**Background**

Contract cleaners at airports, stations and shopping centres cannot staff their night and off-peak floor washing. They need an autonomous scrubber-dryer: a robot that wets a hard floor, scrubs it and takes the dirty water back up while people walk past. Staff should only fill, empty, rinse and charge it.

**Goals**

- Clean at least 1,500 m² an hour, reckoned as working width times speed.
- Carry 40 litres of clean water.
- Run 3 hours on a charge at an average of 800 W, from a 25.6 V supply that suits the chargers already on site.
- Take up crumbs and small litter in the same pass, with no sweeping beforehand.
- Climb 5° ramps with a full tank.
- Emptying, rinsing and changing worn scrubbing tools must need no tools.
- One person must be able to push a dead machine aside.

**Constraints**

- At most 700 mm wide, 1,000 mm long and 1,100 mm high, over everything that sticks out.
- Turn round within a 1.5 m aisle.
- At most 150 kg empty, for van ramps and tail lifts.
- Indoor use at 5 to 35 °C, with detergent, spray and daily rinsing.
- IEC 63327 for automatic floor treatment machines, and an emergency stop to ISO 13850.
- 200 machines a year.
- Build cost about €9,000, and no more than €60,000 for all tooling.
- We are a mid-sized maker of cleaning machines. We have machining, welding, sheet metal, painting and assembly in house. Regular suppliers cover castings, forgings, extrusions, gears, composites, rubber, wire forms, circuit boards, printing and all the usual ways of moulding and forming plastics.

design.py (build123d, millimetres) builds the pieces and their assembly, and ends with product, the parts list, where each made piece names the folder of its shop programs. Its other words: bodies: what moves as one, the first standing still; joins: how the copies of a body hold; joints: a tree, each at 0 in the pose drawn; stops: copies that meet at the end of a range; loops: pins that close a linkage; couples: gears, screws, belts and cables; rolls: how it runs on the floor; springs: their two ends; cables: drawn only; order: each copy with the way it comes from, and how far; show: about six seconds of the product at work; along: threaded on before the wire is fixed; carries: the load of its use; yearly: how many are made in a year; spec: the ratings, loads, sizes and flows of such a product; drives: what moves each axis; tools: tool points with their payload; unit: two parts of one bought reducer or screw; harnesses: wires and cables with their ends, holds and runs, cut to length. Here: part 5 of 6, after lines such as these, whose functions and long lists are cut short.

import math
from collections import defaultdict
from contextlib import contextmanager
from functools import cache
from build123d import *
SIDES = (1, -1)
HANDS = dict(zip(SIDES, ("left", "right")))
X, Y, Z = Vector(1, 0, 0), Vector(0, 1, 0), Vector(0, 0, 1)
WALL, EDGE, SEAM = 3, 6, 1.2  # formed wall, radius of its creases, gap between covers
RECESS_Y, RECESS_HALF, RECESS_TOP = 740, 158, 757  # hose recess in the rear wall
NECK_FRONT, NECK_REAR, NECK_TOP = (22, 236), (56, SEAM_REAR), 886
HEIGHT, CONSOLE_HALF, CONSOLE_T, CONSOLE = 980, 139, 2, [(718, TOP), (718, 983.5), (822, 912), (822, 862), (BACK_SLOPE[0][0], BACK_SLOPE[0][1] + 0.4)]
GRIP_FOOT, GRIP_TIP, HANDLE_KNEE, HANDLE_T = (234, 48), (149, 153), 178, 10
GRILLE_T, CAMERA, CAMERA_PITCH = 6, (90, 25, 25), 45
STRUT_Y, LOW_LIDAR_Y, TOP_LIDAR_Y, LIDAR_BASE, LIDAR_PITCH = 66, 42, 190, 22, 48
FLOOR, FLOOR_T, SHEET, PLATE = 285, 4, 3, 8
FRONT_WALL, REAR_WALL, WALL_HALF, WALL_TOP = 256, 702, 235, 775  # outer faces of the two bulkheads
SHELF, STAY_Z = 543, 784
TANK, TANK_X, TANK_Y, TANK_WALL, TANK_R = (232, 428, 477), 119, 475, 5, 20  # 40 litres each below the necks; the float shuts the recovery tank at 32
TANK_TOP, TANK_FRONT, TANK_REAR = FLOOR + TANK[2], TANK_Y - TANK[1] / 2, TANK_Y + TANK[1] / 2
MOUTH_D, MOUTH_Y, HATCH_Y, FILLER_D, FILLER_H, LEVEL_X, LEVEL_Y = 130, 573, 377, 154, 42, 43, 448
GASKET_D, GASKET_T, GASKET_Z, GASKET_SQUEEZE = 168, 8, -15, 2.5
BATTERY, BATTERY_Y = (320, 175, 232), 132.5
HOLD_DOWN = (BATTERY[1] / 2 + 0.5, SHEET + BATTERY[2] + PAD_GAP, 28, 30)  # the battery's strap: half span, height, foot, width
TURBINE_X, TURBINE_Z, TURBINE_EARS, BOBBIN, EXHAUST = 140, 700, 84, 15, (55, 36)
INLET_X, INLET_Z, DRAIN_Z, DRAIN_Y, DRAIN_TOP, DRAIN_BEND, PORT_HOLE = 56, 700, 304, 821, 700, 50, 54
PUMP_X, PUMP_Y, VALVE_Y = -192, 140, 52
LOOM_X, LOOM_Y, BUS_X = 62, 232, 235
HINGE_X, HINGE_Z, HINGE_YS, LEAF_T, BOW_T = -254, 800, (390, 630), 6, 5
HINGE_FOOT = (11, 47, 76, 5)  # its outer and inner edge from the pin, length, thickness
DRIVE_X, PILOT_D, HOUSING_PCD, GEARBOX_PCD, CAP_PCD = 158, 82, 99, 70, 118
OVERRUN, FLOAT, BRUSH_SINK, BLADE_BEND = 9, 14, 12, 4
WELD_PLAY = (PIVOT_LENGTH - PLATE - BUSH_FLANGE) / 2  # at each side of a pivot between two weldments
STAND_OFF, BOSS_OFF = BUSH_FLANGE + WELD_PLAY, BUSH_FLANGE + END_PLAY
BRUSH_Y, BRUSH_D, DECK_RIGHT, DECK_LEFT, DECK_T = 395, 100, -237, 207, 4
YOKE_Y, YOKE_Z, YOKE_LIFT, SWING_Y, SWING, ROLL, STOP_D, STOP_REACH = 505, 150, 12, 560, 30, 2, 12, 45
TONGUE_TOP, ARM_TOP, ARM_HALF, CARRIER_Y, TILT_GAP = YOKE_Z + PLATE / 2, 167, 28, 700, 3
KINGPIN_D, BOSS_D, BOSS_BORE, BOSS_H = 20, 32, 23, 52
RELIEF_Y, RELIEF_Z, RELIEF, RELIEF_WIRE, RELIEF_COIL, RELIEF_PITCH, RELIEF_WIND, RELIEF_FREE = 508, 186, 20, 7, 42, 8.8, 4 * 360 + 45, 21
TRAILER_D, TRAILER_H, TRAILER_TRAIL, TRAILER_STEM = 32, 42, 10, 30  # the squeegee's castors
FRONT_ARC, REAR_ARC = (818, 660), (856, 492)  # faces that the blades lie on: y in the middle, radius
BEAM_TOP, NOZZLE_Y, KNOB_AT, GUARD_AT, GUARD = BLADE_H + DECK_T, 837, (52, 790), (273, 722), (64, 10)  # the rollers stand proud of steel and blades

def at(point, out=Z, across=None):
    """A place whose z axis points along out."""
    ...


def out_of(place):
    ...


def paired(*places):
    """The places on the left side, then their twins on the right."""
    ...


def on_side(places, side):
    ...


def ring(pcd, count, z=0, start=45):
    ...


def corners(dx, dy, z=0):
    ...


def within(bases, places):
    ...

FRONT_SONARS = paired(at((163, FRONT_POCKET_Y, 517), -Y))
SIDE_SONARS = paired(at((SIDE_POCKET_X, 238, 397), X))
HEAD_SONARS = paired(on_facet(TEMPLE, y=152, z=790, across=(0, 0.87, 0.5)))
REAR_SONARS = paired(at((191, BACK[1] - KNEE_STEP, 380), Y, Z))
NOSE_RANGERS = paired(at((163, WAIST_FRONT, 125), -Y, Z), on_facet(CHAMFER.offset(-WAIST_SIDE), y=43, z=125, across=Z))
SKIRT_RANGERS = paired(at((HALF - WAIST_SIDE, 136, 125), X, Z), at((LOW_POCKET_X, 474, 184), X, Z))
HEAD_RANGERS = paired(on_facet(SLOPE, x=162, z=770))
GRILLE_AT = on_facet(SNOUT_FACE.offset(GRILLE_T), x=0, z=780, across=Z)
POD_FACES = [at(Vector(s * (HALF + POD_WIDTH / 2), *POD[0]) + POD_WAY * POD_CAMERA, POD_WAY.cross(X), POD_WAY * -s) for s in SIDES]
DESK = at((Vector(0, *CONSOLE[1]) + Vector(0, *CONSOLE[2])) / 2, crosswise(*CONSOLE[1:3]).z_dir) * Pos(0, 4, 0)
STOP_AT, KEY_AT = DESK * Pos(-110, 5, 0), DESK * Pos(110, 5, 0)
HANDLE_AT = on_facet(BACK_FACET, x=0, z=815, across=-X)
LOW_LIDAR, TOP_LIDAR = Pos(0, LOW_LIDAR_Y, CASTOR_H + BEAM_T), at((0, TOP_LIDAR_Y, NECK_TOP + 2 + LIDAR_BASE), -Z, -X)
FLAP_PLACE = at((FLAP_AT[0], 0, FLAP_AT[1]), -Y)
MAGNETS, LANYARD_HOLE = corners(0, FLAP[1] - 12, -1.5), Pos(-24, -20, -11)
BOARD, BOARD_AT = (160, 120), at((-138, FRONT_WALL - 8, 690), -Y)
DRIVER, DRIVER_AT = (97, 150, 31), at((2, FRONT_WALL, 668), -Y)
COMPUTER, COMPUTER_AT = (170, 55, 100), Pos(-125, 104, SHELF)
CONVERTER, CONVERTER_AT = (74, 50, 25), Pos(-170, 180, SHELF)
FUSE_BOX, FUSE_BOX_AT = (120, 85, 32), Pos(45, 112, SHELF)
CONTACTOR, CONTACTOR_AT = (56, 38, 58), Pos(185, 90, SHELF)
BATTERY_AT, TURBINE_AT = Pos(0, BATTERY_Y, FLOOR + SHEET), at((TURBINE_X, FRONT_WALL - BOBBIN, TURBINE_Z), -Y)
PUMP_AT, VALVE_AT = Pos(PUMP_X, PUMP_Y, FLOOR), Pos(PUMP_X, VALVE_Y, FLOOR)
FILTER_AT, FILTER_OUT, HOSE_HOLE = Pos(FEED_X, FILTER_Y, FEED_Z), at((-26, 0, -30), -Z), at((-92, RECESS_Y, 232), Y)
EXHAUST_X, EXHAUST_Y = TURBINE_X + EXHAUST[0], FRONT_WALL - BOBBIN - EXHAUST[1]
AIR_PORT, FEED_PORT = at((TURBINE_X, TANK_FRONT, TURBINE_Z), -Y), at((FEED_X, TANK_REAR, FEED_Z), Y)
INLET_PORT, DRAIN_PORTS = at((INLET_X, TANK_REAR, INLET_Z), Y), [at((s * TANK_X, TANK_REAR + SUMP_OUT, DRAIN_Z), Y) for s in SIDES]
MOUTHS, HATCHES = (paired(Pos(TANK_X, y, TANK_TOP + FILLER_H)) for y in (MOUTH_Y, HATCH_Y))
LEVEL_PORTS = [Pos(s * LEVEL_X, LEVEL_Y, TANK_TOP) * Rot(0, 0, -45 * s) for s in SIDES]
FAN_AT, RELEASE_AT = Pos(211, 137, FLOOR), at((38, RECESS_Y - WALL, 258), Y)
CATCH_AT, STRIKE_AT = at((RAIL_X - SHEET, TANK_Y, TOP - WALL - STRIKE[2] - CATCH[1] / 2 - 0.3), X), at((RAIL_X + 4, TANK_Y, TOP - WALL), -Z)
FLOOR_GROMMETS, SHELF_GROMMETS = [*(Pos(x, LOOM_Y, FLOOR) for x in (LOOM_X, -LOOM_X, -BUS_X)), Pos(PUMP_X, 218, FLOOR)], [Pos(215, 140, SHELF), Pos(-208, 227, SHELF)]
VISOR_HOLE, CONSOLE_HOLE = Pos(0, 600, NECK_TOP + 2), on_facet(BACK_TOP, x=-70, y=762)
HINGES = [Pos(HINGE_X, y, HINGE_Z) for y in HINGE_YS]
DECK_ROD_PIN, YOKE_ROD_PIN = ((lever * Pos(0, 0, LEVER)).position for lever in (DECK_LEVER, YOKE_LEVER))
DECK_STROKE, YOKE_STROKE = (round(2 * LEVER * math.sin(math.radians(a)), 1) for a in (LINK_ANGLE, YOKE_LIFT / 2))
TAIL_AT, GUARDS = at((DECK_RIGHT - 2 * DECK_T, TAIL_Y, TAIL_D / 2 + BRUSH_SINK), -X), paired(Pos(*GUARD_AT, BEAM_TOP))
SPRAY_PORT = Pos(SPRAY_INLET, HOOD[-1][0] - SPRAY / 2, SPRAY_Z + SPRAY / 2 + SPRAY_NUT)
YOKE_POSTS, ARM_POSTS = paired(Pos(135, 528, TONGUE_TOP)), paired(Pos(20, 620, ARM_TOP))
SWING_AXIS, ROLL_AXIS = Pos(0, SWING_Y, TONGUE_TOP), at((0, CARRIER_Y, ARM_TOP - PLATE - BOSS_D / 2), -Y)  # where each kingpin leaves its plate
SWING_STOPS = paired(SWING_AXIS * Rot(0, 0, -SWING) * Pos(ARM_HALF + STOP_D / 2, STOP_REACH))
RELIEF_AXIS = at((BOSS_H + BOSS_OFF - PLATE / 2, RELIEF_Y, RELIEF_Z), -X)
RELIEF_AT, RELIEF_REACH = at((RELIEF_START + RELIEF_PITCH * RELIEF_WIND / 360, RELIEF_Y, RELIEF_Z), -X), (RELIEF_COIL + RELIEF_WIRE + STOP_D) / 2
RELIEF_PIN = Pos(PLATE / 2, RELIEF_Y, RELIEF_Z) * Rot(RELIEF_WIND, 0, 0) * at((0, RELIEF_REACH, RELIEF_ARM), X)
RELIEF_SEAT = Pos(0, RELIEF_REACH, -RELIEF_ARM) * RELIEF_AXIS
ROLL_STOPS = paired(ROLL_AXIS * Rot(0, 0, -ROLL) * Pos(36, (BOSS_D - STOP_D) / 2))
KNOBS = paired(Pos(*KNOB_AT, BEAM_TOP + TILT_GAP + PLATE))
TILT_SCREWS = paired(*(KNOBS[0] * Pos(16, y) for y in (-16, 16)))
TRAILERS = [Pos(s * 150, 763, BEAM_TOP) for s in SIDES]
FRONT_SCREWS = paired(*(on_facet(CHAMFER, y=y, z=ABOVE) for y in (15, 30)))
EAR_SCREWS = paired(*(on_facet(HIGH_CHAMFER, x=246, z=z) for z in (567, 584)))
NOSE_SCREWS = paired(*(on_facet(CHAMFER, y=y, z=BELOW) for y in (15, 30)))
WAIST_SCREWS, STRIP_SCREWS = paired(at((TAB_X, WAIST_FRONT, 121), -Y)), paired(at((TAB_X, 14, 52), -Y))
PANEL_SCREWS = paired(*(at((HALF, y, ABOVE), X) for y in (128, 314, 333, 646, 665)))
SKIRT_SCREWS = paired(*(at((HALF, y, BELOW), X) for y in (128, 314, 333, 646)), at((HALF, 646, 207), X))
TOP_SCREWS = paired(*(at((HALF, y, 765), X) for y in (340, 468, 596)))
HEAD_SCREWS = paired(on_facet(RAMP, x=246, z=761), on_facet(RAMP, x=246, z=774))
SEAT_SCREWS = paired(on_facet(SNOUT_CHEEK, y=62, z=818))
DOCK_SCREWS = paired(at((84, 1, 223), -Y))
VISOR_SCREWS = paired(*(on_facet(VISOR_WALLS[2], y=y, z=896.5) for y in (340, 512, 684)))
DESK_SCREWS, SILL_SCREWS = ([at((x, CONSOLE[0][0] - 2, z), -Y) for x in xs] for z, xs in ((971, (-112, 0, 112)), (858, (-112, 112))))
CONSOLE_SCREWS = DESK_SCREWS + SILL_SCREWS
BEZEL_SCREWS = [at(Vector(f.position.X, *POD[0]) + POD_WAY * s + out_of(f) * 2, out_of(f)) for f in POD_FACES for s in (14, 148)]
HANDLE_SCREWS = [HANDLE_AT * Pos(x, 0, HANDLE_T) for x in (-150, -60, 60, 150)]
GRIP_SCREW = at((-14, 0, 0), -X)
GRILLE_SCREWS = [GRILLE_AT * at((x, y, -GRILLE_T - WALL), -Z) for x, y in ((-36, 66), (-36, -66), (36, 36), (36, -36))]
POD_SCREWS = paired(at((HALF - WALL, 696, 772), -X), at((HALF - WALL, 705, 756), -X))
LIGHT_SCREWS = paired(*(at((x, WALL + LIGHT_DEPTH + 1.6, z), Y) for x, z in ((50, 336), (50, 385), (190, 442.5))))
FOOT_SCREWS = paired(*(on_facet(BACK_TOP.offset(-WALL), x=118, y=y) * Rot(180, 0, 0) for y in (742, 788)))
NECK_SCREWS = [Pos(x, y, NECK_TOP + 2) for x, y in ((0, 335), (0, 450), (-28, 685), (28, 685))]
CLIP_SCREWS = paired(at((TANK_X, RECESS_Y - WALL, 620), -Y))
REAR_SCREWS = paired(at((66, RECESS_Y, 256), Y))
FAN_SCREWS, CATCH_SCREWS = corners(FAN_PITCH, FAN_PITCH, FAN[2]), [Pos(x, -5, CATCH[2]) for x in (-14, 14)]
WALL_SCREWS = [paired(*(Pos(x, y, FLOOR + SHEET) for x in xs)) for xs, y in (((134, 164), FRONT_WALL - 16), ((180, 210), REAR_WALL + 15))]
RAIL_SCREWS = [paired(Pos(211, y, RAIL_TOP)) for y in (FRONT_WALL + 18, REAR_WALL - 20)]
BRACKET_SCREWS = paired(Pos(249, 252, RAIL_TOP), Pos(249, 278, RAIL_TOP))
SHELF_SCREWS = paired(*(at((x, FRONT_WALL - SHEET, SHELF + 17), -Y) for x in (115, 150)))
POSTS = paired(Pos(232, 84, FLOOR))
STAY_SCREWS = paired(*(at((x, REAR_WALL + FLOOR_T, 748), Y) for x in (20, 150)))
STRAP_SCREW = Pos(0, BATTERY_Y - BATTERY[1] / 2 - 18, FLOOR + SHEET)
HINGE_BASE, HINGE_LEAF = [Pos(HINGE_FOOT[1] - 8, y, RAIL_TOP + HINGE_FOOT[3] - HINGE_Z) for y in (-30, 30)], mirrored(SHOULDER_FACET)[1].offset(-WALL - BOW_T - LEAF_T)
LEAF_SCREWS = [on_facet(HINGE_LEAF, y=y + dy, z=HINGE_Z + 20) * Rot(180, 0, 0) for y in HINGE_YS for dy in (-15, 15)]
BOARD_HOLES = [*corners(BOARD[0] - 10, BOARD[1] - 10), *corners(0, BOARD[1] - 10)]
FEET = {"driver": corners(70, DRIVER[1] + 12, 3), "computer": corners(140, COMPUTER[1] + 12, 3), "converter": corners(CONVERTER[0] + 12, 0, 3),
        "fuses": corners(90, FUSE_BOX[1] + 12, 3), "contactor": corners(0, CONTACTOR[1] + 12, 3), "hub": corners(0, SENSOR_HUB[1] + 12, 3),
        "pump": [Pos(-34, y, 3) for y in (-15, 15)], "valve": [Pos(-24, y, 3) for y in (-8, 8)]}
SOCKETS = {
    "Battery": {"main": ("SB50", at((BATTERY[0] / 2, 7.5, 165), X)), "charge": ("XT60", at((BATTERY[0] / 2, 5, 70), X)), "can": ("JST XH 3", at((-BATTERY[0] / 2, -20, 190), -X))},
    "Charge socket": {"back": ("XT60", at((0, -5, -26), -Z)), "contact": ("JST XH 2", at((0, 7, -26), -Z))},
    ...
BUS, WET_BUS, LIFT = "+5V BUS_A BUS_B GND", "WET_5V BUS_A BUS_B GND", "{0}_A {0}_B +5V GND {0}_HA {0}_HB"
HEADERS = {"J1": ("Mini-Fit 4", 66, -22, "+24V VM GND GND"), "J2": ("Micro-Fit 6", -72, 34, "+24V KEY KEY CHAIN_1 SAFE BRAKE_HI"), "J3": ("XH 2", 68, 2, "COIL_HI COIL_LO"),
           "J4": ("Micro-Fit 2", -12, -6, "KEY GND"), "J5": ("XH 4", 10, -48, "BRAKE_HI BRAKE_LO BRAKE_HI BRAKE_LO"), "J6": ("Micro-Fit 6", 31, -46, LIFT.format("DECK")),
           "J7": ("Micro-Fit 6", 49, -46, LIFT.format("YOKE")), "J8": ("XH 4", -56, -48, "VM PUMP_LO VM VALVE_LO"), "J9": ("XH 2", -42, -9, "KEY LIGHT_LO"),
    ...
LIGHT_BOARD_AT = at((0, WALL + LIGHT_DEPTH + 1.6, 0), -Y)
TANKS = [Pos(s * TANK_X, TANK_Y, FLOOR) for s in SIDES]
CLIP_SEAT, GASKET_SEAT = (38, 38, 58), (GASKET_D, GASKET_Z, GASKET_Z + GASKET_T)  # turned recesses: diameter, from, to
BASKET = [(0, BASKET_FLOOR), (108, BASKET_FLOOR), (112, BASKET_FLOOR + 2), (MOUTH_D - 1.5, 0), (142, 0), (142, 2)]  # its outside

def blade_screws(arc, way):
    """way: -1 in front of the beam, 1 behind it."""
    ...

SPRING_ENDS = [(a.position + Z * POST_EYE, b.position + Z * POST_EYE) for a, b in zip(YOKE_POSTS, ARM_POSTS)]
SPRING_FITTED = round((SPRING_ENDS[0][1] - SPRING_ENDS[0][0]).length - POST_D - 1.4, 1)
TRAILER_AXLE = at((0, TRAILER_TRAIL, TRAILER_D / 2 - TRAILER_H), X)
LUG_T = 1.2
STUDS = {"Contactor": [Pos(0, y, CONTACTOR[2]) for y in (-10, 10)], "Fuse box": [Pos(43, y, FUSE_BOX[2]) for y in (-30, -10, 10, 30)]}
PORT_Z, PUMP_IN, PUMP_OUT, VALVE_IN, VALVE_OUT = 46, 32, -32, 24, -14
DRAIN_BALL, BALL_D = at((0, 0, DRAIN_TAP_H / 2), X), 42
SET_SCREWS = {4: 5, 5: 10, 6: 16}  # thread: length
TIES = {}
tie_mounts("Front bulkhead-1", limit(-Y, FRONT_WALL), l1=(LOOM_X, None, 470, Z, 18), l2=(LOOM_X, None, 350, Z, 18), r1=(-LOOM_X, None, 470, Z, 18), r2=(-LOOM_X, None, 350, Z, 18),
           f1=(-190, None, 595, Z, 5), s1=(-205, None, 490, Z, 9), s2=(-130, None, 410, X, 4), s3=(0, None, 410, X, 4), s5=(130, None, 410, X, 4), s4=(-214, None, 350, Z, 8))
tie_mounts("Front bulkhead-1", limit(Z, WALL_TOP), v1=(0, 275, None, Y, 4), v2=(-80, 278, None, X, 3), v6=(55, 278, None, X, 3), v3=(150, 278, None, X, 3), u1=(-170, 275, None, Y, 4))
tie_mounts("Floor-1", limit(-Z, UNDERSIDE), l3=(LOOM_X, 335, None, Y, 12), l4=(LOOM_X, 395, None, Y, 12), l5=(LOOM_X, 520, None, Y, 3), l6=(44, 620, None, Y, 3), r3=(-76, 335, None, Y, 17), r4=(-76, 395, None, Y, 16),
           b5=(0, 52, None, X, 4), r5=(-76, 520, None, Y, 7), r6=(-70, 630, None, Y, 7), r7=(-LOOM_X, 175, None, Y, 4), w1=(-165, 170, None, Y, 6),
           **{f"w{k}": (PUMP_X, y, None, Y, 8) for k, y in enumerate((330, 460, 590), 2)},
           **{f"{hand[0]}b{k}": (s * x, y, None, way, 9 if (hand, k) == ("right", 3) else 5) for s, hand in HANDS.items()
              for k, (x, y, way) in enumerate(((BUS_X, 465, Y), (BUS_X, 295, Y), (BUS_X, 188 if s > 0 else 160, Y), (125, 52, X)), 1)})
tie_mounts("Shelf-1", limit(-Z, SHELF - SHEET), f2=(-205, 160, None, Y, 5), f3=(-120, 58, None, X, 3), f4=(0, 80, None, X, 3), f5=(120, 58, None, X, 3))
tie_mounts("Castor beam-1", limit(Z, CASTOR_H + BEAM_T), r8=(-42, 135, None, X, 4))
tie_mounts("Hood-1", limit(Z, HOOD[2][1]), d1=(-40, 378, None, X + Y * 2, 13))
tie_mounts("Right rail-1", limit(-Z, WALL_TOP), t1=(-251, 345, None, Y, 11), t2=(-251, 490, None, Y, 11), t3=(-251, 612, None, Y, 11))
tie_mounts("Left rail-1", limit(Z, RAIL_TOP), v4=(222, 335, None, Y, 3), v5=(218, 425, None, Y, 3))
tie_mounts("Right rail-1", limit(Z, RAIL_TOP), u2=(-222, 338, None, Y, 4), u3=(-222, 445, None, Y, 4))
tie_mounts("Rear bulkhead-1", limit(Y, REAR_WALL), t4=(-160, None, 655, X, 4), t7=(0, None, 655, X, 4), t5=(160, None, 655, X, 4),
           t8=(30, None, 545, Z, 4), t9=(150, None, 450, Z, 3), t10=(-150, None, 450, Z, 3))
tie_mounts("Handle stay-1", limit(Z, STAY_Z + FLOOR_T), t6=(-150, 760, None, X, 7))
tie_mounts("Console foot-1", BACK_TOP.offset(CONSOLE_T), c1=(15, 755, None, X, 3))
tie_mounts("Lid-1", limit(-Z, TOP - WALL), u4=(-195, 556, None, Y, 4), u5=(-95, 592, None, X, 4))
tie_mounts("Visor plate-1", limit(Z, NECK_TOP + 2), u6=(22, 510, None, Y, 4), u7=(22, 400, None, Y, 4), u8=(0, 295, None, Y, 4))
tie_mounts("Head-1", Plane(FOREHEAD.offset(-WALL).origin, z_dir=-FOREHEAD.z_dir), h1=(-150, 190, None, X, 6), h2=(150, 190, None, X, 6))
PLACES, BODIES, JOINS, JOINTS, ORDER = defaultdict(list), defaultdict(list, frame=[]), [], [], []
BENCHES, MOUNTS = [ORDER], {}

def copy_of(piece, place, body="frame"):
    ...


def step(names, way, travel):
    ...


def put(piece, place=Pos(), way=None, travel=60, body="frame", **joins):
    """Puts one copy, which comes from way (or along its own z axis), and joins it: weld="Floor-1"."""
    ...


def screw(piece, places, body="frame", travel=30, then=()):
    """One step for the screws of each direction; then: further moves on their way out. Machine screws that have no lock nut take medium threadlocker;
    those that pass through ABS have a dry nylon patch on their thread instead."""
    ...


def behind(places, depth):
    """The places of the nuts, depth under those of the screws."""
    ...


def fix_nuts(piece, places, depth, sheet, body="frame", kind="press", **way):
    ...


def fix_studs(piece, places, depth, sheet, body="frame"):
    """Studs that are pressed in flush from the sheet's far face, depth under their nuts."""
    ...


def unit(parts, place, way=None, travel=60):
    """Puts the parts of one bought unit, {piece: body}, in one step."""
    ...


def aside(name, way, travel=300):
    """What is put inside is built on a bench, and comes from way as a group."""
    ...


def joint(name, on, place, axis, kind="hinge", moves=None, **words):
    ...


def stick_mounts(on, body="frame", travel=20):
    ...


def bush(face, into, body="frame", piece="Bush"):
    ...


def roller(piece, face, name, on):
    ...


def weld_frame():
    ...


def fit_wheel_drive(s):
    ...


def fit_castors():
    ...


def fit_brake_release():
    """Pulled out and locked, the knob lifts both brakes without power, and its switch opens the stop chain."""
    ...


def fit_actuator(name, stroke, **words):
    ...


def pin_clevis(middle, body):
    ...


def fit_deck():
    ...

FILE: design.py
def weld_kingpin(axis, stops, plate, body):
    """The kingpin and its stop pins are welded from behind."""
    put("Kingpin", axis, body=body, weld=plate)
    for place in stops:
        put("Stop pin", place * Pos(0, 0, -PLATE), body=body, weld=plate)


def close_kingpin(axis, body):
    end = axis * Pos(0, 0, BOSS_H + 2 * BOSS_OFF)
    put("End washer", end, travel=20, body=body)
    screw("End screw", [end * Pos(0, 0, 2)], body)


def bush_boss(foot, boss, body):
    for face in (foot * Rot(180, 0, 0), foot * Pos(0, 0, BOSS_H)):
        bush(face, boss, body, "Kingpin bush")


def fit_relief():
    joint("squeegee relief", "yoke", (RELIEF_AXIS * Pos(0, 0, BOSS_H / 2)).position, X, moves="relief lever", range=[0, RELIEF], after={"squeegee lift": YOKE_STROKE}, holds_by="load")
    put("Relief spring", RELIEF_AT, body="yoke")
    with aside("relief lever", -X, 70):  # it is turned against the spring as it goes on
        lever, foot = put("Relief lever", body="relief lever"), RELIEF_AXIS * Pos(0, 0, BOSS_OFF)
        put("Stop pin", RELIEF_PIN * Pos(0, 0, -PLATE), body="relief lever", weld=lever)
        bush_boss(foot, put("Swing boss", foot, X, body="relief lever", weld=lever), "relief lever")
    close_kingpin(RELIEF_AXIS, "yoke")


def fit_squeegee():
    fit_actuator("squeegee", YOKE_STROKE, after={"squeegee relief": 0})
    joint("yoke", "frame", (0, YOKE_Y, YOKE_Z), X)
    joint("squeegee swing", "yoke", (0, SWING_Y, ARM_TOP), Z, moves="swing arm", range=[-SWING, SWING])
    joint("squeegee roll", "swing arm", (ROLL_AXIS * Pos(0, 0, BOSS_H / 2)).position, -Y, moves="squeegee", range=[-ROLL, ROLL], after={"squeegee lift": YOKE_STROKE / 2})
    with aside("yoke", -Z):
        shaft = put("Yoke shaft", at((STAND_OFF - DRIVE_X, YOKE_Y, YOKE_Z), X), body="yoke")
        tongue = put("Tongue", way=Y, body="yoke", weld=shaft)
        weld_kingpin(SWING_AXIS, SWING_STOPS, tongue, "yoke")
        weld_kingpin(RELIEF_AXIS, [RELIEF_SEAT], put("Relief lug", Pos(RELIEF_AXIS.position.X, 0, 0), body="yoke", weld=[shaft, tongue]), "yoke")
        with aside("swing arm", [Z * (BOSS_H + 4), Y * 150]):
            arm, feet = put("Swing arm", body="swing arm"), within([SWING_AXIS, ROLL_AXIS], [Pos(0, 0, BOSS_OFF)])
            bosses = [put("Swing boss", foot, way, body="swing arm", weld=arm) for foot, way in zip(feet, (Z, -Z))]
            for foot, boss in zip(feet, bosses):
                bush_boss(foot, boss, "swing arm")
            with aside("carrier", Y, 80):
                weld_kingpin(ROLL_AXIS, ROLL_STOPS, put("Beam carrier", body="squeegee"), "squeegee")
                screw("Set screw M6", within(TILT_SCREWS, [Pos(0, 0, SET_SCREWS[6] - PLATE - TILT_GAP)]), "squeegee")
                screw("Nut M6", TILT_SCREWS, "squeegee")
            close_kingpin(ROLL_AXIS, "squeegee")
        close_kingpin(SWING_AXIS, "yoke")
        fit_relief()
        screw("Spring post", YOKE_POSTS, "yoke")
        screw("Spring post", ARM_POSTS, "swing arm")
        for a, b in SPRING_ENDS:
            put("Centring spring", at((a + b) / 2, b - a) * Pos(0, 0, -SPRING_FITTED / 2), Z, body="yoke")
    screw("Pivot screw", paired(at((DRIVE_X + PLATE + WELD_PLAY, YOKE_Y, YOKE_Z), X)), "yoke")
    pin_clevis(YOKE_ROD_PIN, "squeegee rod")
    with aside("beam", -Z, 120):
        plate = put("Squeegee plate", body="squeegee")
        nozzle = put("Nozzle", Pos(0, NOZZLE_Y, BEAM_TOP), body="squeegee", weld=plate)
        fix_nuts("Stainless weld nut", KNOBS, PLATE + TILT_GAP + DECK_T, plate, "squeegee", "weld")
        for name in ("Front", "Rear"):
            put(f"{name} rib", way=-Z, body="squeegee", weld=plate)
        for name, arc, way in (("Front", FRONT_ARC, -1), ("Rear", REAR_ARC, 1)):
            put(f"{name} blade", way=Y * way, travel=150, body="squeegee")
            put(f"{name} strap", way=Y * way, travel=150, body="squeegee")
            screw("Button screw M4x10", blade_screws(arc, way), "squeegee")
        for face, hand in zip(GUARDS, HANDS.values()):
            roller("Guard roller", face, f"{hand} guard roller", "squeegee")
        for ear, hand in zip(TRAILERS, HANDS.values()):  # the two nuts on each stem set how far the blades bend
            swivel, wheel, place = f"{hand} trailer swivel", f"{hand} trailer wheel", ear * Pos(0, 0, TRAILER_H + BLADE_BEND - BEAM_TOP)
            with aside(f"{hand} trailer", -Z, 40):
                unit({"Trailer stem": "squeegee", "Trailer fork": swivel, "Trailer wheel": wheel}, place)
                screw("Jam nut M8", [ear * Pos(0, 0, -DECK_T - 4)], "squeegee")
            screw("Jam nut M8", [ear], "squeegee")
            joint(swivel, "squeegee", place.position, Z)
            joint(wheel, swivel, (place * TRAILER_AXLE).position, X)
    screw("Hand knob", KNOBS, "squeegee")
    put("Nozzle cuff", Pos(0, NOZZLE_Y, BEAM_TOP + 4), body="squeegee", press=nozzle)


def mount(piece, place, feet, way=None, travel=150):
    put(piece, place, way, travel)
    screw("Button screw M3x6", within(place, FEET[feet]))


def pad_bulkhead(wall, face, way):
    """Foam strips, squeezed by a third, hold the tanks' ends and tops."""
    for s in SIDES:
        put("Pad" if way > 0 else "Cushion", at((s * TANK_X, face + way * SHEET, SHELF), Y * way), glue=wall)
        put("Cushion", at((s * TANK_X, face + way * 31, WALL_TOP - SHEET), -Z), glue=wall)
    stick_mounts(wall)


def fit_electrics():
    with aside("front bulkhead", Z, 280):
        wall, bobbins = put("Front bulkhead"), within(TURBINE_AT, ring(2 * TURBINE_EARS, 3, -BOBBIN, 30))
        fix_nuts("Clinch nut M5", RAIL_SCREWS[0], 2 * SHEET, wall)
        fix_studs("Stud M5x15", SHELF_SCREWS, 2 * SHEET, wall)
        fix_studs("Stud M5x8", bobbins, SHEET, wall)
        pad_bulkhead(wall, FRONT_WALL, 1)
        screw("Standoff", within(BOARD_AT * Pos(0, 0, -8), BOARD_HOLES))
        put("IO board", BOARD_AT)
        screw("Button screw M3x6", within(BOARD_AT * Pos(0, 0, 1.6), BOARD_HOLES))
        mount("Wheel driver", DRIVER_AT, "driver")
        screw("Rubber mount", bobbins)
        turbine = put("Turbine", TURBINE_AT)
        screw("Button screw M5x10", within(TURBINE_AT, ring(2 * TURBINE_EARS, 3, 4, 30)), travel=150)
        put("Foam sleeve", TURBINE_AT * Pos(0, 0, 60), travel=80, glue=turbine)
        put("Turbine gasket", TURBINE_AT * Rot(180, 0, 0), glue=turbine)
    screw("Button screw M6x12", WALL_SCREWS[0])
    mount("Pump", PUMP_AT, "pump")
    mount("Valve", VALVE_AT, "valve")
    put("Fan", FAN_AT)
    screw("Button screw M4x30", within(FAN_AT, FAN_SCREWS))
    with aside("shelf", -Y):
        shelf = put("Shelf")
        fix_nuts("Clinch nut M4", EAR_SCREWS, WALL + SHEET, shelf)
        stick_mounts(shelf)
        for place in SHELF_GROMMETS:
            put("Shelf grommet", place, press=shelf)
        for piece, place, feet in (("Computer", COMPUTER_AT, "computer"), ("Converter", CONVERTER_AT, "converter"), ("Fuse box", FUSE_BOX_AT, "fuses"), ("Contactor", CONTACTOR_AT, "contactor")):
            mount(piece, place, feet)
            screw("Nut M6", within(place * Pos(0, 0, LUG_T), STUDS.get(piece, [])))
    screw("Button screw M6x16", within(POSTS, [Pos(0, 0, SHELF - FLOOR)]))
    screw("Lock nut M5", SHELF_SCREWS)
    with aside("battery", -Y):  # it comes out the same way, behind the front cover
        put("Battery", BATTERY_AT)
        with aside("strap", Z, 280):
            put("Pad", at((0, BATTERY_Y, FLOOR + HOLD_DOWN[1]), -Z, Y), glue=put("Battery strap", Pos(0, BATTERY_Y, FLOOR)))
    screw("Button screw M6x12", [STRAP_SCREW])
    mouth = at((EXHAUST_X, EXHAUST_Y, TURBINE_Z - 70), -Z)
    put("Exhaust hose", mouth, travel=640, press=turbine, clamp=put("Air hose clamp", mouth * Pos(0, 0, 7), [Z * -16, X * 150]))
    for piece, turn in (("Fuse box", 0), ("Contactor", 180)):  # once the leads are on
        for stud in STUDS[piece]:
            put("Terminal boot", PLACES[piece][0] * stud * Rot(0, 0, turn), [Z * 16, Y * -150], press=f"{piece}-1")


def fit_through_mouth(inlet, air):
    """Float valve and spout each lie by a neck of their own. They push on by hand, and pull off for rinsing."""
    parts = [copy_of("Float cage", AIR_PORT), copy_of("Float ball", AIR_PORT * Pos(0, -77, -52))]  # the ball rises 40 mm to its seat
    step(parts, [Y * (HATCH_Y - TANK_FRONT - 42), Z * 260], 0)
    JOINS.append([parts[0], air, "press"])
    put("Spout", INLET_PORT, [Y * -65, X * 58, Z * 200], press=inlet)


def close_tank(name, mouth, tank):
    with aside(name, Z, 60):
        put("Tank gasket", mouth * Pos(0, 0, GASKET_Z), -Z, press=[put("Tank cover", mouth), tank])


def fit_tanks():
    for k, name in enumerate(("Recovery tank", "Clean tank")):
        with aside(name.lower(), Y, 620):
            tank = put(name, TANKS[k])
            ports = [("Drain spigot", DRAIN_PORTS[k]), *([("Feed spigot", FEED_PORT)] if k else [("Inlet spigot", INLET_PORT), ("Air spigot", AIR_PORT)])]
            spigots = [put(piece, port, weld=tank) for piece, port in ports]  # spin-welded
            if not k:
                fit_through_mouth(*spigots[1:])
    with aside("rear bulkhead", Y, 200):
        wall = put("Rear bulkhead")
        fix_nuts("Clinch nut M5", RAIL_SCREWS[1], 2 * SHEET, wall)
        fix_studs("Stud M6x15", STAY_SCREWS, SHEET + FLOOR_T, wall)
        pad_bulkhead(wall, REAR_WALL, -1)
    screw("Button screw M6x12", WALL_SCREWS[1])
    with aside("stay", Y, 60):
        stay = put("Handle stay")
        for s in SIDES:
            put("Console rib", Pos(s * (CONSOLE_HALF - 8) - FLOOR_T / 2, 0, 0), X * s, weld=stay)
        fix_nuts("Steel weld nut", HANDLE_SCREWS, HANDLE_T + WALL + FLOOR_T, stay, kind="weld", travel=20)
        stick_mounts(stay)
    screw("Lock nut M6", STAY_SCREWS)
    for s, hand in zip(SIDES, ("Left", "Right")):
        with aside(f"{HANDS[s]} rail", Z, 100):
            bar = put(f"{hand} rail")
            fix_nuts("Clinch nut M4", on_side(TOP_SCREWS, s), WALL + SHEET, bar)
            fix_nuts("Clinch nut M5", on_side(within(HINGES, HINGE_BASE), s), HINGE_FOOT[3] + SHEET, bar)
            stick_mounts(bar)
            put(f"{hand} head bracket", way=-Z)
            screw("Tapping screw 3.5x13", on_side(BRACKET_SCREWS, s))
    screw("Button screw M5x8", RAIL_SCREWS[0] + RAIL_SCREWS[1])
    for hand, mouth, port, tank in zip(HANDS.values(), MOUTHS, LEVEL_PORTS, ("Recovery tank-1", "Clean tank-1")):
        JOINS.append([unit({"Level float": "frame", "Level bung": "frame"}, port, travel=480)[1], tank, "press"])
        put("Basket", mouth, travel=200, rests=tank)
        close_tank(f"{hand} tank cover", mouth, tank)
    close_tank("hatch cover", HATCHES[0] * Pos(0, 0, -BASKET[-1][1]), "Recovery tank-1")


def fit_lid():
    """The hinges' 6 N m of friction hold the lid above 30 degrees. Below that its 8 N m shut it, and a magnetic catch keeps it on its stop and closes the stop chain."""
    put("Lid catch", CATCH_AT, Z)
    screw("Button screw M3x20", within(CATCH_AT, CATCH_SCREWS))
    joint("lid", "frame", (HINGE_X, HINGE_YS[0], HINGE_Z), -Y, range=[0, 90], holds_by=["Hinge base-1", "Hinge leaf-1"])
    for k, place in enumerate(HINGES):
        studs = LEAF_SCREWS[2 * k:2 * k + 2]
        with aside(f"hinge {k + 1}", Z, 80):
            fix_studs("Stud M4x18", studs, LEAF_T + BOW_T, put("Lid bow", Pos(0, HINGE_YS[k], 0), body="lid"), "lid")
            unit({"Hinge base": "frame", "Hinge leaf": "lid"}, place, out_of(LEAF_SCREWS[0]), 80)
            screw("Lock nut M4", studs, "lid")
    screw("Button screw M5x12", within(HINGES, HINGE_BASE))
    with aside("lid", Z, 200):  # bonded to the bows in place, with spacers in its seams
        lid = put("Lid", body="lid", glue=["Lid bow-1", "Lid bow-2"])
        stick_mounts(lid, "lid")
        put("Lid strike", STRIKE_AT, body="lid", glue=lid)
        with aside("visor plate", Z, 60):
            plate = put("Visor plate", body="lid")
            fix_nuts("Clinch nut M4", VISOR_SCREWS, WALL + 2, plate, "lid", travel=10, then=[Z * 30])
            stick_mounts(plate, "lid")
        screw("Button screw M4x12", NECK_SCREWS, "lid")
        screw("Lock nut M4", behind(NECK_SCREWS, 2 + WALL), "lid")
        put("Visor grommet", VISOR_HOLE, body="lid", press=plate)
        put("Strut", way=-Z, body="lid")
        screw("Tapping screw 3.5x9.5", [Pos(0, STRUT_Y + y, NECK_TOP + 2) for y in (-5, 5)], "lid")
        unit({"Lidar": "lid"}, TOP_LIDAR, Z)
        screw("Button screw M3x12", within(TOP_LIDAR, corners(LIDAR_PITCH, LIDAR_PITCH, LIDAR_BASE + 2)), "lid")
    put("Visor", body="lid")
    screw("Button screw M4x8", VISOR_SCREWS, "lid")


def bond(piece, places, to):
    """With polyurethane sealant, which also closes the holes."""
    for place in places:
        put(piece, place, travel=50, glue=to)


def camera(place):
    unit({"Depth camera": "frame", "Camera glass": "frame"}, place)


def fit_head():
    with aside("head", Z, 200):
        head = put("Head")
        put("Seam seal", way=[Y * 10, Z * -60], glue=head)
        stick_mounts(head)
        bond("Sonar", HEAD_SONARS, head)
        bond("Range sensor", HEAD_RANGERS, head)
        with aside("grille", out_of(GRILLE_AT), 80):
            put("Grille", GRILLE_AT)
            camera(GRILLE_AT * Pos(0, 0, 1))
            screw("Button screw M3x6", [GRILLE_AT * c * Rot(180, 0, 0) for c in corners(CAMERA_PITCH, 0, -CAMERA[2] - 2)])
        screw("Tapping screw 2.5x8", GRILLE_SCREWS, travel=10, then=[Y * 90, Z * -200])
        put("Strut seat", way=[Y * 60, Z * -150])
        screw("Tapping screw 3.5x13", SEAT_SCREWS)
    screw("Tapping screw 3.5x13", HEAD_SCREWS)


def fit_drain_tap(end, hose):
    """The clean tank's hose is lowered shut, and opened over the drain."""
    put("Large hose clamp", end * Pos(0, 0, -13) * Rot(0, 0, 180), clamp=hose)
    body, ball = unit({"Drain tap body": "frame", "Drain tap ball": "drain tap"}, end)
    JOINS.append([body, hose, "press"])
    joint("drain tap", "frame", (end * DRAIN_BALL).position, X, range=[0, 90], holds_by=[body, ball])

def fit_filter():
    """Tap and bowl are reached from behind without tools, and what spills falls on the ground. The tap also shuts off the pump and its hose."""
    head, _, tap = unit({"Filter head": "frame", "Filter bowl": "frame", "Filter tap": "feed tap"}, FILTER_AT, Y, 120)
    JOINS.append([head, "Feed spigot-1", "press"])
    joint("feed tap", "frame", FILTER_AT.position, Z, range=[0, 90], holds_by=[head, tap])


def fit_covers():
    with aside("rear cover", Y, 200):
        bond("Sonar", REAR_SONARS, put("Rear cover"))
        with aside("console", Z, 60):
            cheek = put("Console cheek", Pos(-CONSOLE_HALF, 0, 0))
            with aside("desk", X, 60):
                desk = put("Console desk", weld=cheek)
                fix_nuts("Clinch nut M4", DESK_SCREWS, 2 + CONSOLE_T, desk, travel=2, then=[Z * -150])  # pressed in before the last bend
            with aside("foot", X, 60):
                foot = put("Console foot", weld=cheek)
                fix_nuts("Clinch nut M4", SILL_SCREWS, 2 + CONSOLE_T, foot)
                fix_nuts("Clinch nut M4", FOOT_SCREWS, WALL + CONSOLE_T, foot)
                stick_mounts(foot)
            put("Console cheek", Pos(CONSOLE_HALF - CONSOLE_T, 0, 0), X, weld=[desk, foot])
            bond("Touch screen", [DESK], desk)
            put("Stop button", STOP_AT)
            put("Key switch", KEY_AT)
            screw("Lock ring", behind([STOP_AT, KEY_AT], CONSOLE_T), travel=42, then=[Y * -100])
        for s in SIDES:
            put("Hose clip", at((s * TANK_X, RECESS_Y, CLIP_SCREWS[0].position.Z), Y))
        screw("Tapping screw 3.5x13", CLIP_SCREWS)
        screw("Button screw M4x8", FOOT_SCREWS)
        put("Shelf grommet", HOSE_HOLE, press="Rear cover-1")
    screw("Button screw M4x8", REAR_SCREWS)
    with aside("handle", out_of(HANDLE_AT), 100):
        put("Handle", HANDLE_AT)
        for s in SIDES:
            foot, tip = (Vector(s * x, y, HANDLE_T / 2) for x, y in (GRIP_FOOT, GRIP_TIP))
            put("Grip", HANDLE_AT * at(foot, tip - foot, Z), travel=150)
        screw("Button screw M4x16", within(PLACES["Grip"], [GRIP_SCREW]))
    screw("Button screw M8x25", HANDLE_SCREWS)
    clamp_at = Pos(0, 0, RECESS_Y + 5 - TANK_REAR)
    for k, port in enumerate(DRAIN_PORTS):
        with aside(f"drain {k + 1}", Y, 120):
            hose = put("Drain hose", port, press=f"Drain spigot-{k + 1}")
            put("Large hose clamp", port * Pos(0, 0, CLIP_SEAT[2] - 12), -Y, clamp=hose)
            end = Pos(port.position.X, DRAIN_Y, DRAIN_TOP)
            if k:
                fit_drain_tap(end, hose)
            else:
                put("Drain plug", end, press=hose)  # over the level at which the float shuts the recovery tank
    fit_filter()
    with aside("inlet", Y, 120):
        put("Large hose clamp", INLET_PORT * clamp_at * Rot(0, 0, 180), -Y, clamp=put("Inlet elbow", INLET_PORT, press="Inlet spigot-1"))
    put("Console plate", way=-Y)
    screw("Button screw M4x6", CONSOLE_SCREWS)
    fit_head()
    fit_lid()
    for s, hand, face in zip(SIDES, ("Left", "Right"), POD_FACES):
        with aside(f"{HANDS[s]} skirt", X * s, 100):
            bond("Range sensor", on_side(SKIRT_RANGERS, s), put(f"{hand} skirt"))
        with aside(f"{HANDS[s]} panel", X * s, 100):
            bond("Sonar", on_side(SIDE_SONARS, s), put(f"{hand} panel"))
            with aside(f"{HANDS[s]} pod", X * s, 60):
                put(f"{hand} pod")
                camera(face * Pos(0, 0, 2))
                put("Pod bezel", face * Rot(0, 0, 90 - 90 * s))
                screw("Tapping screw 3.5x9.5", on_side(BEZEL_SCREWS, s))
            screw("Tapping screw 3.5x13", on_side(POD_SCREWS, s))
    screw("Button screw M4x8", SKIRT_SCREWS + PANEL_SCREWS + TOP_SCREWS)
    with aside("nose", -Y, 120):
        bond("Range sensor", NOSE_RANGERS, put("Nose"))
        put("Dock plate", way=-Y)
        screw("Button screw M4x12", DOCK_SCREWS)
        screw("Lock nut M4", behind(DOCK_SCREWS, 2 + WALL))
    with aside("front cover", -Y, 250):
        front = put("Front cover")
        bond("Sonar", FRONT_SONARS, front)
        put("Light lens", way=-Y, glue=put("Light frame", way=Y, travel=220, glue=front))
        put("Light board", LIGHT_BOARD_AT, Y, 220)
        screw("Tapping screw 2.9x8", LIGHT_SCREWS)
        box = put("Charge box", FLAP_PLACE, Y, 220, glue=front)
        put("Charge socket", FLAP_PLACE * Pos(0, 0, -11))
        screw("Socket nut", behind([FLAP_PLACE], 14))
        bond("Magnet", within(FLAP_PLACE * Pos(0, 0, -3), MAGNETS), box)
        with aside("flap", -Y, 60):
            put("Tie mount", *behind([FLAP_PLACE], 1.5), glue=put("Charge flap", FLAP_PLACE, magnet=["Magnet-1", "Magnet-2"]))  # for its lanyard
    screw("Button screw M4x8", NOSE_SCREWS + WAIST_SCREWS + FRONT_SCREWS + EAR_SCREWS)


weld_frame()
fit_brake_release()
fit_squeegee()
fit_deck()
for side in SIDES:
    fit_wheel_drive(side)
fit_castors()
fit_electrics()
fit_tanks()
fit_covers()

# ---------------------------------------------------------------- Wiring
HARNESSES = []
# M8 and M5 plugs to IEC 61076-2-104 and -105: pin 1 is brown, 2 white, 3 blue and the return, 4 black. The three-pole M8 has no pin 2
BUS_PINS, BRAKE_PINS, CAN_PINS, IN_ORDER = (1, 2, 4, 3), (1, 3), (1, 4, 3), range(1, 9)


def plug(copy, socket=None, **words):
    piece, k = copy.rsplit("-", 1)
    by, mouth = SOCKETS[piece][socket or next(iter(SOCKETS[piece]))]
    place = PLACES[piece][int(k) - 1] * mouth
    return {"on": copy, "by": by, "at": place.position, "out": out_of(place), "row": Plane(place).x_dir, "keyed": "by its length and a printed sleeve", **words}


def header(ref, board="IO board-1"):
    return {"board": board, "ref": ref, "keyed": "by its length and a printed sleeve"}


def lug(piece, k, out):
    return {"on": f"{piece}-1", "by": "ring M6", "at": (PLACES[piece][0] * STUDS[piece][k]).position, "out": out, "row": Z}


def fitting(copy, place):
    return {"on": copy, "by": "fitting", "at": place.position, "out": out_of(place)}


def braid(*via):
    return {"via": list(via), "cover": "braid"}


def trunk(*ties):
    """A run from tie to tie, nearly straight."""
    return [ties[0], *(word for a, b in zip(ties, ties[1:]) for word in (round((TIES[a][1].position - TIES[b][1].position).length * 1.01 + 1), b))]


def cores(nets, ends, size, amps, colours="red black"):
    """Wires from each end to the next, pin for pin; "end+2" starts at that end's third pin."""
    pin = lambda end, k: f"{end.split('+')[0]}.{k + int((end + '+0').split('+')[1])}"
    return [[net, pin(a, k), pin(b, k), f"{size} {colour}", amps] for a, b in zip(ends.split(), ends.split()[1:]) for k, (net, colour) in enumerate(zip(nets.split(), colours.split()), 1)]


def jacket(kind, d, nets, a, b, amps, colours="brown blue", a_pins=IN_ORDER, b_pins=IN_ORDER):
    """One round cable, on which the sealed plug at b closes; the pins are in the order of the nets."""
    return {"kind": kind, "d": d, "from": a, "to": b, "cores": [[net, str(i), str(k), colour, amps] for net, i, k, colour in zip(nets.split(), a_pins, b_pins, colours.split())]}


def bus_cable(a, b, amps, nets=WET_BUS, a_pins=IN_ORDER):
    return jacket("4x0.14 PUR sensor cable, twisted pairs", 3.9, nets, a, b, amps, "brown white black blue", a_pins, BUS_PINS)


def sensor_lead(hub, port, sensor, *via):
    """Each range sensor under the floor has a cable of its own."""
    harness(f"Range sensor {sensor} lead", BAY, {"a": plug(f"Sensor hub-{hub}", f"port {port}"), "b": plug(f"Range sensor-{sensor}")}, [["a", *via, "b"]], cables=[bus_cable("a", "b", 0.03, a_pins=BUS_PINS)])


def bus(ends):
    return cores(BUS, ends, "AWG28", 0.1, "red yellow green black")


def chain(ref, ends):
    """Out to one contact of the stop chain, and back."""
    return cores(HEADERS[ref][3], ends, "AWG22", 0.25, "orange yellow")


def usb(a, b):
    return {"kind": "USB cable", "d": 4, "from": a, "to": b, "amps": 0.7}


def encoder_cable():
    return {"kind": "8x0.14 screened cable", "d": 5.5, "from": "feedback", "to": "encoder",
            "cores": [[net, str(k), str(k), colour, 0.1] for k, (net, colour) in enumerate(zip("ENC_5V ENC_0V ENC_A ENC_B ENC_Z HALL_U HALL_V HALL_W".split(), "red blue white brown green yellow grey pink".split()), 1)]}


def harness(name, after, ends, runs, wires=(), cables=(), **breakouts):
    named = {word for run in runs for word in (run["via"] if isinstance(run, dict) else run) if isinstance(word, str)}
    holds = {tie: {"tie": MOUNTS[tie], "at": (place * Pos(0, 0, 5.2 + d / 2)).position, "along": Plane(place).x_dir} for tie, (_, place, d) in TIES.items() if tie in named}
    holds.update({fork: {"at": point, "along": way} for fork, (point, way) in breakouts.items()})
    HARNESSES.append({"name": name, "after": after, "ends": ends, "holds": holds, "runs": runs, "wires": list(wires), "cables": list(cables)})


def lead(name, after, a, b, via, nets, size, amps):
    harness(name, after, {"a": a, "b": b}, [["a", *via, "b"]], cores(nets, "a b", size, amps, "red orange black black" if nets.count(" ") == 3 else "red black"))


def hose(name, after, a, b, via, d, bore):
    harness(name, after, {"a": a, "b": b}, [["a", *via, "b"]], cables=[{"kind": f"PU hose {d}x{bore}", "d": d, "from": "a", "to": "b"}])


def wheel_ends(k, hand):
    return {"phases": plug("Wheel driver-1", f"{hand} motor"), "feedback": plug("Wheel driver-1", f"{hand} encoder"), "motor": plug(f"Wheel stator-{k}"), "encoder": plug(f"Wheel encoder-{k}")}


BAY, PHASES = "Exhaust hose-1", jacket("3x1.5 PUR cable", 7.2, "U V W", "phases", "motor", 9, "brown black grey")
harness("Battery lead", BAY, {"battery": plug("Battery-1", "main"), "plus": lug("Fuse box", 2, X), "minus": lug("Fuse box", 3, X)},
        [["battery", 185, (218, 140, 500), (212, 140, 560), "fork"], ["fork", 70, "plus"], ["fork", 69, "minus"]],
        [["BAT", "battery.1", "plus.1", "16 mm2 silicone red", 52], ["GND", "battery.2", "minus.1", "16 mm2 silicone black", 52]], fork=((165, 135, 582), X))
lead("Contactor feed", BAY, lug("Fuse box", 1, X), lug("Contactor", 1, -X), [83], "BAT", "16 mm2 silicone", 49)
lead("Contactor return", BAY, lug("Fuse box", 0, X), lug("Contactor", 0, -X), [83], "VM", "16 mm2 silicone", 49)
lead("Charge lead", BAY, plug("Battery-1", "charge"), plug("Charge socket-1"), [140, (215, 130, 352)], "CHARGE GND", "AWG12 silicone", 20)
lead("Driver supply", BAY, plug("Fuse box-1", "driver"), plug("Wheel driver-1", "power"), [115], "VM GND", "AWG12 silicone", 18)
lead("Turbine supply", BAY, plug("Fuse box-1", "turbine"), plug("Turbine-1", "power"), [120], "VM GND", "AWG12 silicone", 16)
lead("Board supply", BAY, plug("Fuse box-1", "board"), header("J1"), [155], HEADERS["J1"][3], "AWG18", 4)
lead("Contactor coil", BAY, header("J3"), plug("Contactor-1"), [395, (-50, 180, 680), (20, 100, 640), (170, 88, 632)], HEADERS["J3"][3], "AWG22", 0.25)
lead("Torque-off lead", BAY, header("J20"), plug("Wheel driver-1", "torque off"), [70], HEADERS["J20"][3], "AWG22", 0.02)
lead("Converter feed", BAY, header("J4"), plug("Converter-1", "in"), [130], HEADERS["J4"][3], "AWG20", 1.8)
lead("Computer supply", BAY, plug("Converter-1", "out"), plug("Computer-1", "power"), [155, (-200, 145, 672)], "+12V GND", "AWG20", 3.3)
harness("Left drive loom", BAY,
        {**wheel_ends(1, "left"), "fuse": plug("Fuse box-1", "brush"), "brush": plug("Brush stator-1", "power", fitted_in_place=True), "computer": plug("Computer-1", "can"), "board": header("J12"),
         "driver": plug("Wheel driver-1", "can"), "turbine": plug("Turbine-1", "can"), "node": plug("Brush stator-1", "can"), "chain": header("J19"), "release": plug("Release body-1")},
        [{"via": ["computer", 165, "board", 100, (-50, 195, 715), "driver", 180, "turbine", 315, (45, 170, 680), (62, 215, 570), "l1"], "cover": "twisted"},
         ["fuse", 262, (46, 178, 640), (56, 222, 580), "l1"], ["phases", 120, "l1"], ["feedback", 135, "l1"],
         braid(*trunk("l1", "l2"), 190, (LOOM_X, LOOM_Y + 3, FLOOR), (LOOM_X, 270, 243), "l3", 60.5, "l4", 101, "fork"), ["fork", 95, "motor"], ["fork", 105, "encoder"],
         ["chain", 360, (-40, 180, 690), (45, 205, 560), "l1"], [*trunk("l4", "l5", "l6"), 85, "release"],
         braid("l2", 370, (LOOM_X - 3, LOOM_Y - 7, FLOOR), (35, 265, 160), "d1"), ["d1", 78, "brush"], ["d1", 125, "node"]],
        [*chain("J19", "chain release"), *cores(HEADERS["J12"][3], "computer board driver turbine", "AWG24 flex", 0.05, "yellow green black")],
        [PHASES, encoder_cable(), jacket("2x3.3 PUR robot cable", 9.2, "VM GND", "fuse", "brush", 14),
         jacket("3x0.25 screened PUR robot cable", 4.8, HEADERS["J12"][3], "turbine", "node", 0.05, "yellow green black", b_pins=CAN_PINS)], fork=((48, 460, 205), Z))
harness("Right drive loom", BAY,
        {**wheel_ends(2, "right"), "brakes": header("J5"), "deck": header("J6"), "yoke": header("J7"), "brake1": plug("Wheel brake-1"), "brake2": plug("Wheel brake-2"),
         "lift1": plug("Actuator case-1", exit=-X), "lift2": plug("Actuator case-2"), "computer": plug("Computer-1", "usb4"), "lidar": plug("Lidar-1")},
        [["phases", 120, "r1"], ["feedback", 135, "r1"], ["brakes", 100, "top"], ["deck", 85, "top"], ["yoke", 82, "top"], braid("top", 128, "r1"), ["computer", 320, (-80, 150, 700), (-70, 205, 570), "r1"],
         braid(*trunk("r1", "r2"), 195, (-LOOM_X, LOOM_Y + 2, FLOOR), (-70, 270, 241), "r3", 60.5, *trunk("r4", "r5", "r6"), 90, "lift1"), braid("r3", 165, (-68, 430, 245), "lift2"),
         braid("r4", 104, "fork"), ["fork", 95, "motor"], ["fork", 105, "encoder"], ["fork", 140, "brake1"], ["fork", 105, "brake2"],
         ["r2", 150, (-LOOM_X, LOOM_Y - 9, FLOOR), (-LOOM_X, 205, 255), "r7", 195, (-80, 135, 200), "r8", 69, "lidar"]],
        cables=[PHASES, encoder_cable(), usb("computer", "lidar"),
                *(jacket("2x0.34 PUR cable", 4.3, "BRAKE_HI BRAKE_LO", "brakes", f"brake{k}", 0.3, a_pins=(2 * k - 1, 2 * k), b_pins=BRAKE_PINS) for k in (1, 2)),
                *(jacket("6x0.34 PUR robot cable", 6, HEADERS[ref][3], a, b, 1.5, "white brown green yellow grey pink") for ref, a, b in (("J6", "deck", "lift2"), ("J7", "yoke", "lift1")))],
        top=((-88, 196, 580), Z), fork=((-48, 460, 205), Z))
harness("Front loom", BAY,
        {"water": header("J8"), "lamp": header("J9"), "board": header("J10"), "pump": plug("Pump-1"), "valve": plug("Valve-1"), "light": header("J1", "Light board-1"),
         "right": plug("Sonar-8"), "left": plug("Sonar-7"), "chain": header("J17"), "inlet": plug("Charge socket-1", "contact"), "can": header("J21"), "gauge": plug("Battery-1", "can")},
        [["water", 60, "f1"], ["lamp", 105, "f1"], ["board", 60, "f1"], braid("f1", 150, (-205, 222, SHELF), (-205, 200, 515), "f2"), ["f2", 135, "pump"], ["f2", 225, "valve"],
         ["f2", 235, (-195, 80, 430), "light"], ["f2", 180, (-190, 90, 490), "right"], braid("f2", 160, *trunk("f3", "f4", "f5"), 165, (195, 85, 505), "left"),
         ["chain", 75, "f1"], ["can", 95, "f1"], {"via": ["f2", 110, "gauge"], "cover": "twisted"}, ["f5", 270, (200, 75, 440), "inlet"]],
        [*cores("VM PUMP_LO", "water pump", "AWG22", 0.85), *cores("VM VALVE_LO", "water+2 valve", "AWG22", 0.2), *cores(HEADERS["J9"][3], "lamp light", "AWG22", 0.12), *bus("board right left"),
         *chain("J17", "chain inlet"), *cores(HEADERS["J21"][3], "can gauge", "AWG24", 0.05, "yellow green black")])
harness("Skirt loom", BAY,
        {"board": header("J11"), "left": plug("Sonar-5"), "right": plug("Sonar-6"), "air": header("J15"), "fan": plug("Fan-1"), "chain": header("J16"), "edge": plug("Safety edge-1"),
         "wet1": header("J23"), "wet2": header("J24"), "hub1": plug("Sensor hub-1", "port 1"), "hub2": plug("Sensor hub-2", "port 4"), "port": plug("Sensor hub-2", "port 5"), "rear": plug("Range sensor-6")},
        [["board", 65, "top"], ["air", 85, "top"], ["chain", 100, "top"], ["wet1", 55, "top"], ["wet2", 105, "top"], ["s5", 220, (236, 236, 345), "fan"], braid("rb4", 250, (-140, 45, 110), "edge"),
         braid("top", 140, (-212, 230, SHELF), *trunk("s1", "s4"), 158, (-BUS_X, LOOM_Y, FLOOR), "rb3"), ["s1", 160, (-195, 225, 410), "right"], braid("s1", 125, *trunk("s2", "s3", "s5"), 150, (185, 240, 360), "left"),
         ["rb3", 150, (-250, 230, 255), *trunk("rb2", "rb1"), 150, (-215, 510, 225), "rear"], ["rb3", 210, (-215, 115, 215), (-160, 135, 190), "hub2"], ["rb3", 220, (-220, 120, 215), (-165, 155, 190), "port"],
         braid("rb3", 180, (-190, 90, 265), *trunk("rb4", "b5", "lb4")), ["lb4", 175, (180, 62, 235), (160, 80, 200), "hub1"]],
        [*bus("board left right"), *cores(HEADERS["J15"][3], "air fan", "AWG22", 0.16), *chain("J16", "chain edge")],
        [bus_cable("wet1", "hub1", 0.1), bus_cable("wet2", "hub2", 0.1), bus_cable("port", "rear", 0.03, a_pins=BUS_PINS)], top=((-214, 222, 615), Z))
sensor_lead(1, 5, 4, 215, (165, 155, 190), (220, 140, 215), *trunk("lb3", "lb2", "lb1"), 150, (215, 510, 225))
for hub, first, sensors in ((1, 2, (7, 8, 3)), (2, 1, (9, 10, 5))):
    for port, (sensor, length) in enumerate(zip(sensors, (155, 190, 185)), first):
        sensor_lead(hub, port, sensor, length)
hose("Feed hose", "Filter head-1", fitting("Filter head-1", FILTER_AT * FILTER_OUT), fitting("Pump-1", PUMP_AT * at((0, PUMP_IN, PORT_Z), Y)),
     [280, HOSE_HOLE.position, *trunk("w4", "w3", "w2"), 215, (PUMP_X, 255, 243), FLOOR_GROMMETS[3].position], 8, 6)
hose("Valve hose", BAY, fitting("Pump-1", PUMP_AT * at((0, PUMP_OUT, PORT_Z), -Y)), fitting("Valve-1", VALVE_AT * at((0, VALVE_IN, PORT_Z), Y)), [32], 6, 4)
hose("Spray hose", BAY, fitting("Valve-1", VALVE_AT * at((0, 0, VALVE_OUT), -Z)), fitting("Spray fitting-1", SPRAY_PORT * Pos(0, 0, 16)), [150, "w1", 280], 6, 4)
harness("Level loom", "@hatch cover", {"board": header("J14"), "left": plug("Level float-1"), "right": plug("Level float-2")},
        [braid("board", 180, (-30, 220, 775), "v1", 100, "fork"), ["fork", 80, "right"], ["fork", 80, "left"]],
        [*cores("LEVEL_1 GND", "board left", "AWG24", 0.01), *cores("LEVEL_2 GND", "board+2 right", "AWG24", 0.01)], fork=((0, 375, 776), Y))
harness("Lid switch lead", "Lid catch-1", {"board": header("J18"), "catch": plug("Lid catch-1")},
        [braid("board", 140, (-120, 240, 785), *trunk("v2", "v6", "v3"), 110, *trunk("v4", "v5"), 75, "catch")], chain("J18", "board catch"))
harness("Console loom", "@rear cover",
        {"board": header("J2"), "video": plug("Computer-1", "screen"), "usb1": plug("Computer-1", "usb1"), "usb2": plug("Computer-1", "usb2"), "screen": plug("Touch screen-1"),
         "key": plug("Key switch-1"), "stop": plug("Stop button-1"), "left": plug("Depth camera-2"), "right": plug("Depth camera-3"),
         "bus": header("J22"), "sonar1": plug("Sonar-1"), "sonar2": plug("Sonar-2")},
        [["board", 70, "fork"], ["bus", 95, "fork"], ["video", 210, "fork"], ["usb1", 220, "fork"], ["usb2", 235, "fork"], braid("fork", 100, *trunk("t1", "t2", "t3"), 225, (-235, 730, 780), "t6"),
         ["t3", 250, (-250, 680, 690), (-232, 725, 700), (-215, 715, 725), "right"], braid("t3", 235, (-252, 704, 680), (-220, 721, 658), *trunk("t4", "t7")), [*trunk("t7", "t5"), 170, (215, 725, 690), "left"],
         ["t6", 195, CONSOLE_HOLE.position + Vector(3, -7), "screen"], ["t6", 180, CONSOLE_HOLE.position - X * 7, "stop"], ["t6", 190, CONSOLE_HOLE.position + Vector(4, 6), "c1", 130, "key"],
         braid("t7", 135, "t8", 195, "t9", 125, "sonar1"), braid("t8", 235, "t10", 125, "sonar2")],
        [*cores("+24V KEY", "board key", "AWG22", 2.8, "red orange"), *cores("KEY CHAIN_1 SAFE BRAKE_HI", "board+2 stop", "AWG22", 0.6, "orange yellow red violet"), *bus("bus sonar2 sonar1")],
        [usb("video", "screen"), usb("usb1", "right"), usb("usb2", "left")], fork=((-253, 265, 722), Y))
harness("Head loom", "@head", {"board": header("J13"), "sonar1": plug("Sonar-3"), "sonar2": plug("Sonar-4"), "eye1": plug("Range sensor-1"), "eye2": plug("Range sensor-2"),
                               "splice": {"by": "splice", "at": (TIES["h1"][1] * Pos(100, 0, 12)).position, "along": X}},
        [braid("board", 135, (-195, 205, 785), "h1", 102, "splice"), braid("splice", 202, "h2"), ["h1", 100, "sonar2"], ["h1", 110, "eye2"], ["h2", 100, "sonar1"], ["h2", 110, "eye1"]],
        [*bus("board splice sonar1"), *bus("splice sonar2")], [bus_cable("splice", f"eye{k}", 0.03, BUS) for k in (1, 2)])
harness("Front camera lead", "@head", {"a": plug("Computer-1", "usb5"), "b": plug("Depth camera-1")}, [["a", 155, "b"]], cables=[usb("a", "b")])
harness("Top lidar lead", "@lid", {"a": plug("Computer-1", "usb3"), "b": plug("Lidar-2")},
        [["a", 240, "u1", 90, *trunk("u2", "u3"), 180, "u4", 125, "u5", 240, (-40, 606, 832), (-8, 612, 860), VISOR_HOLE.position, *trunk("u6", "u7", "u8"), 57, "b"]], cables=[usb("a", "b")])
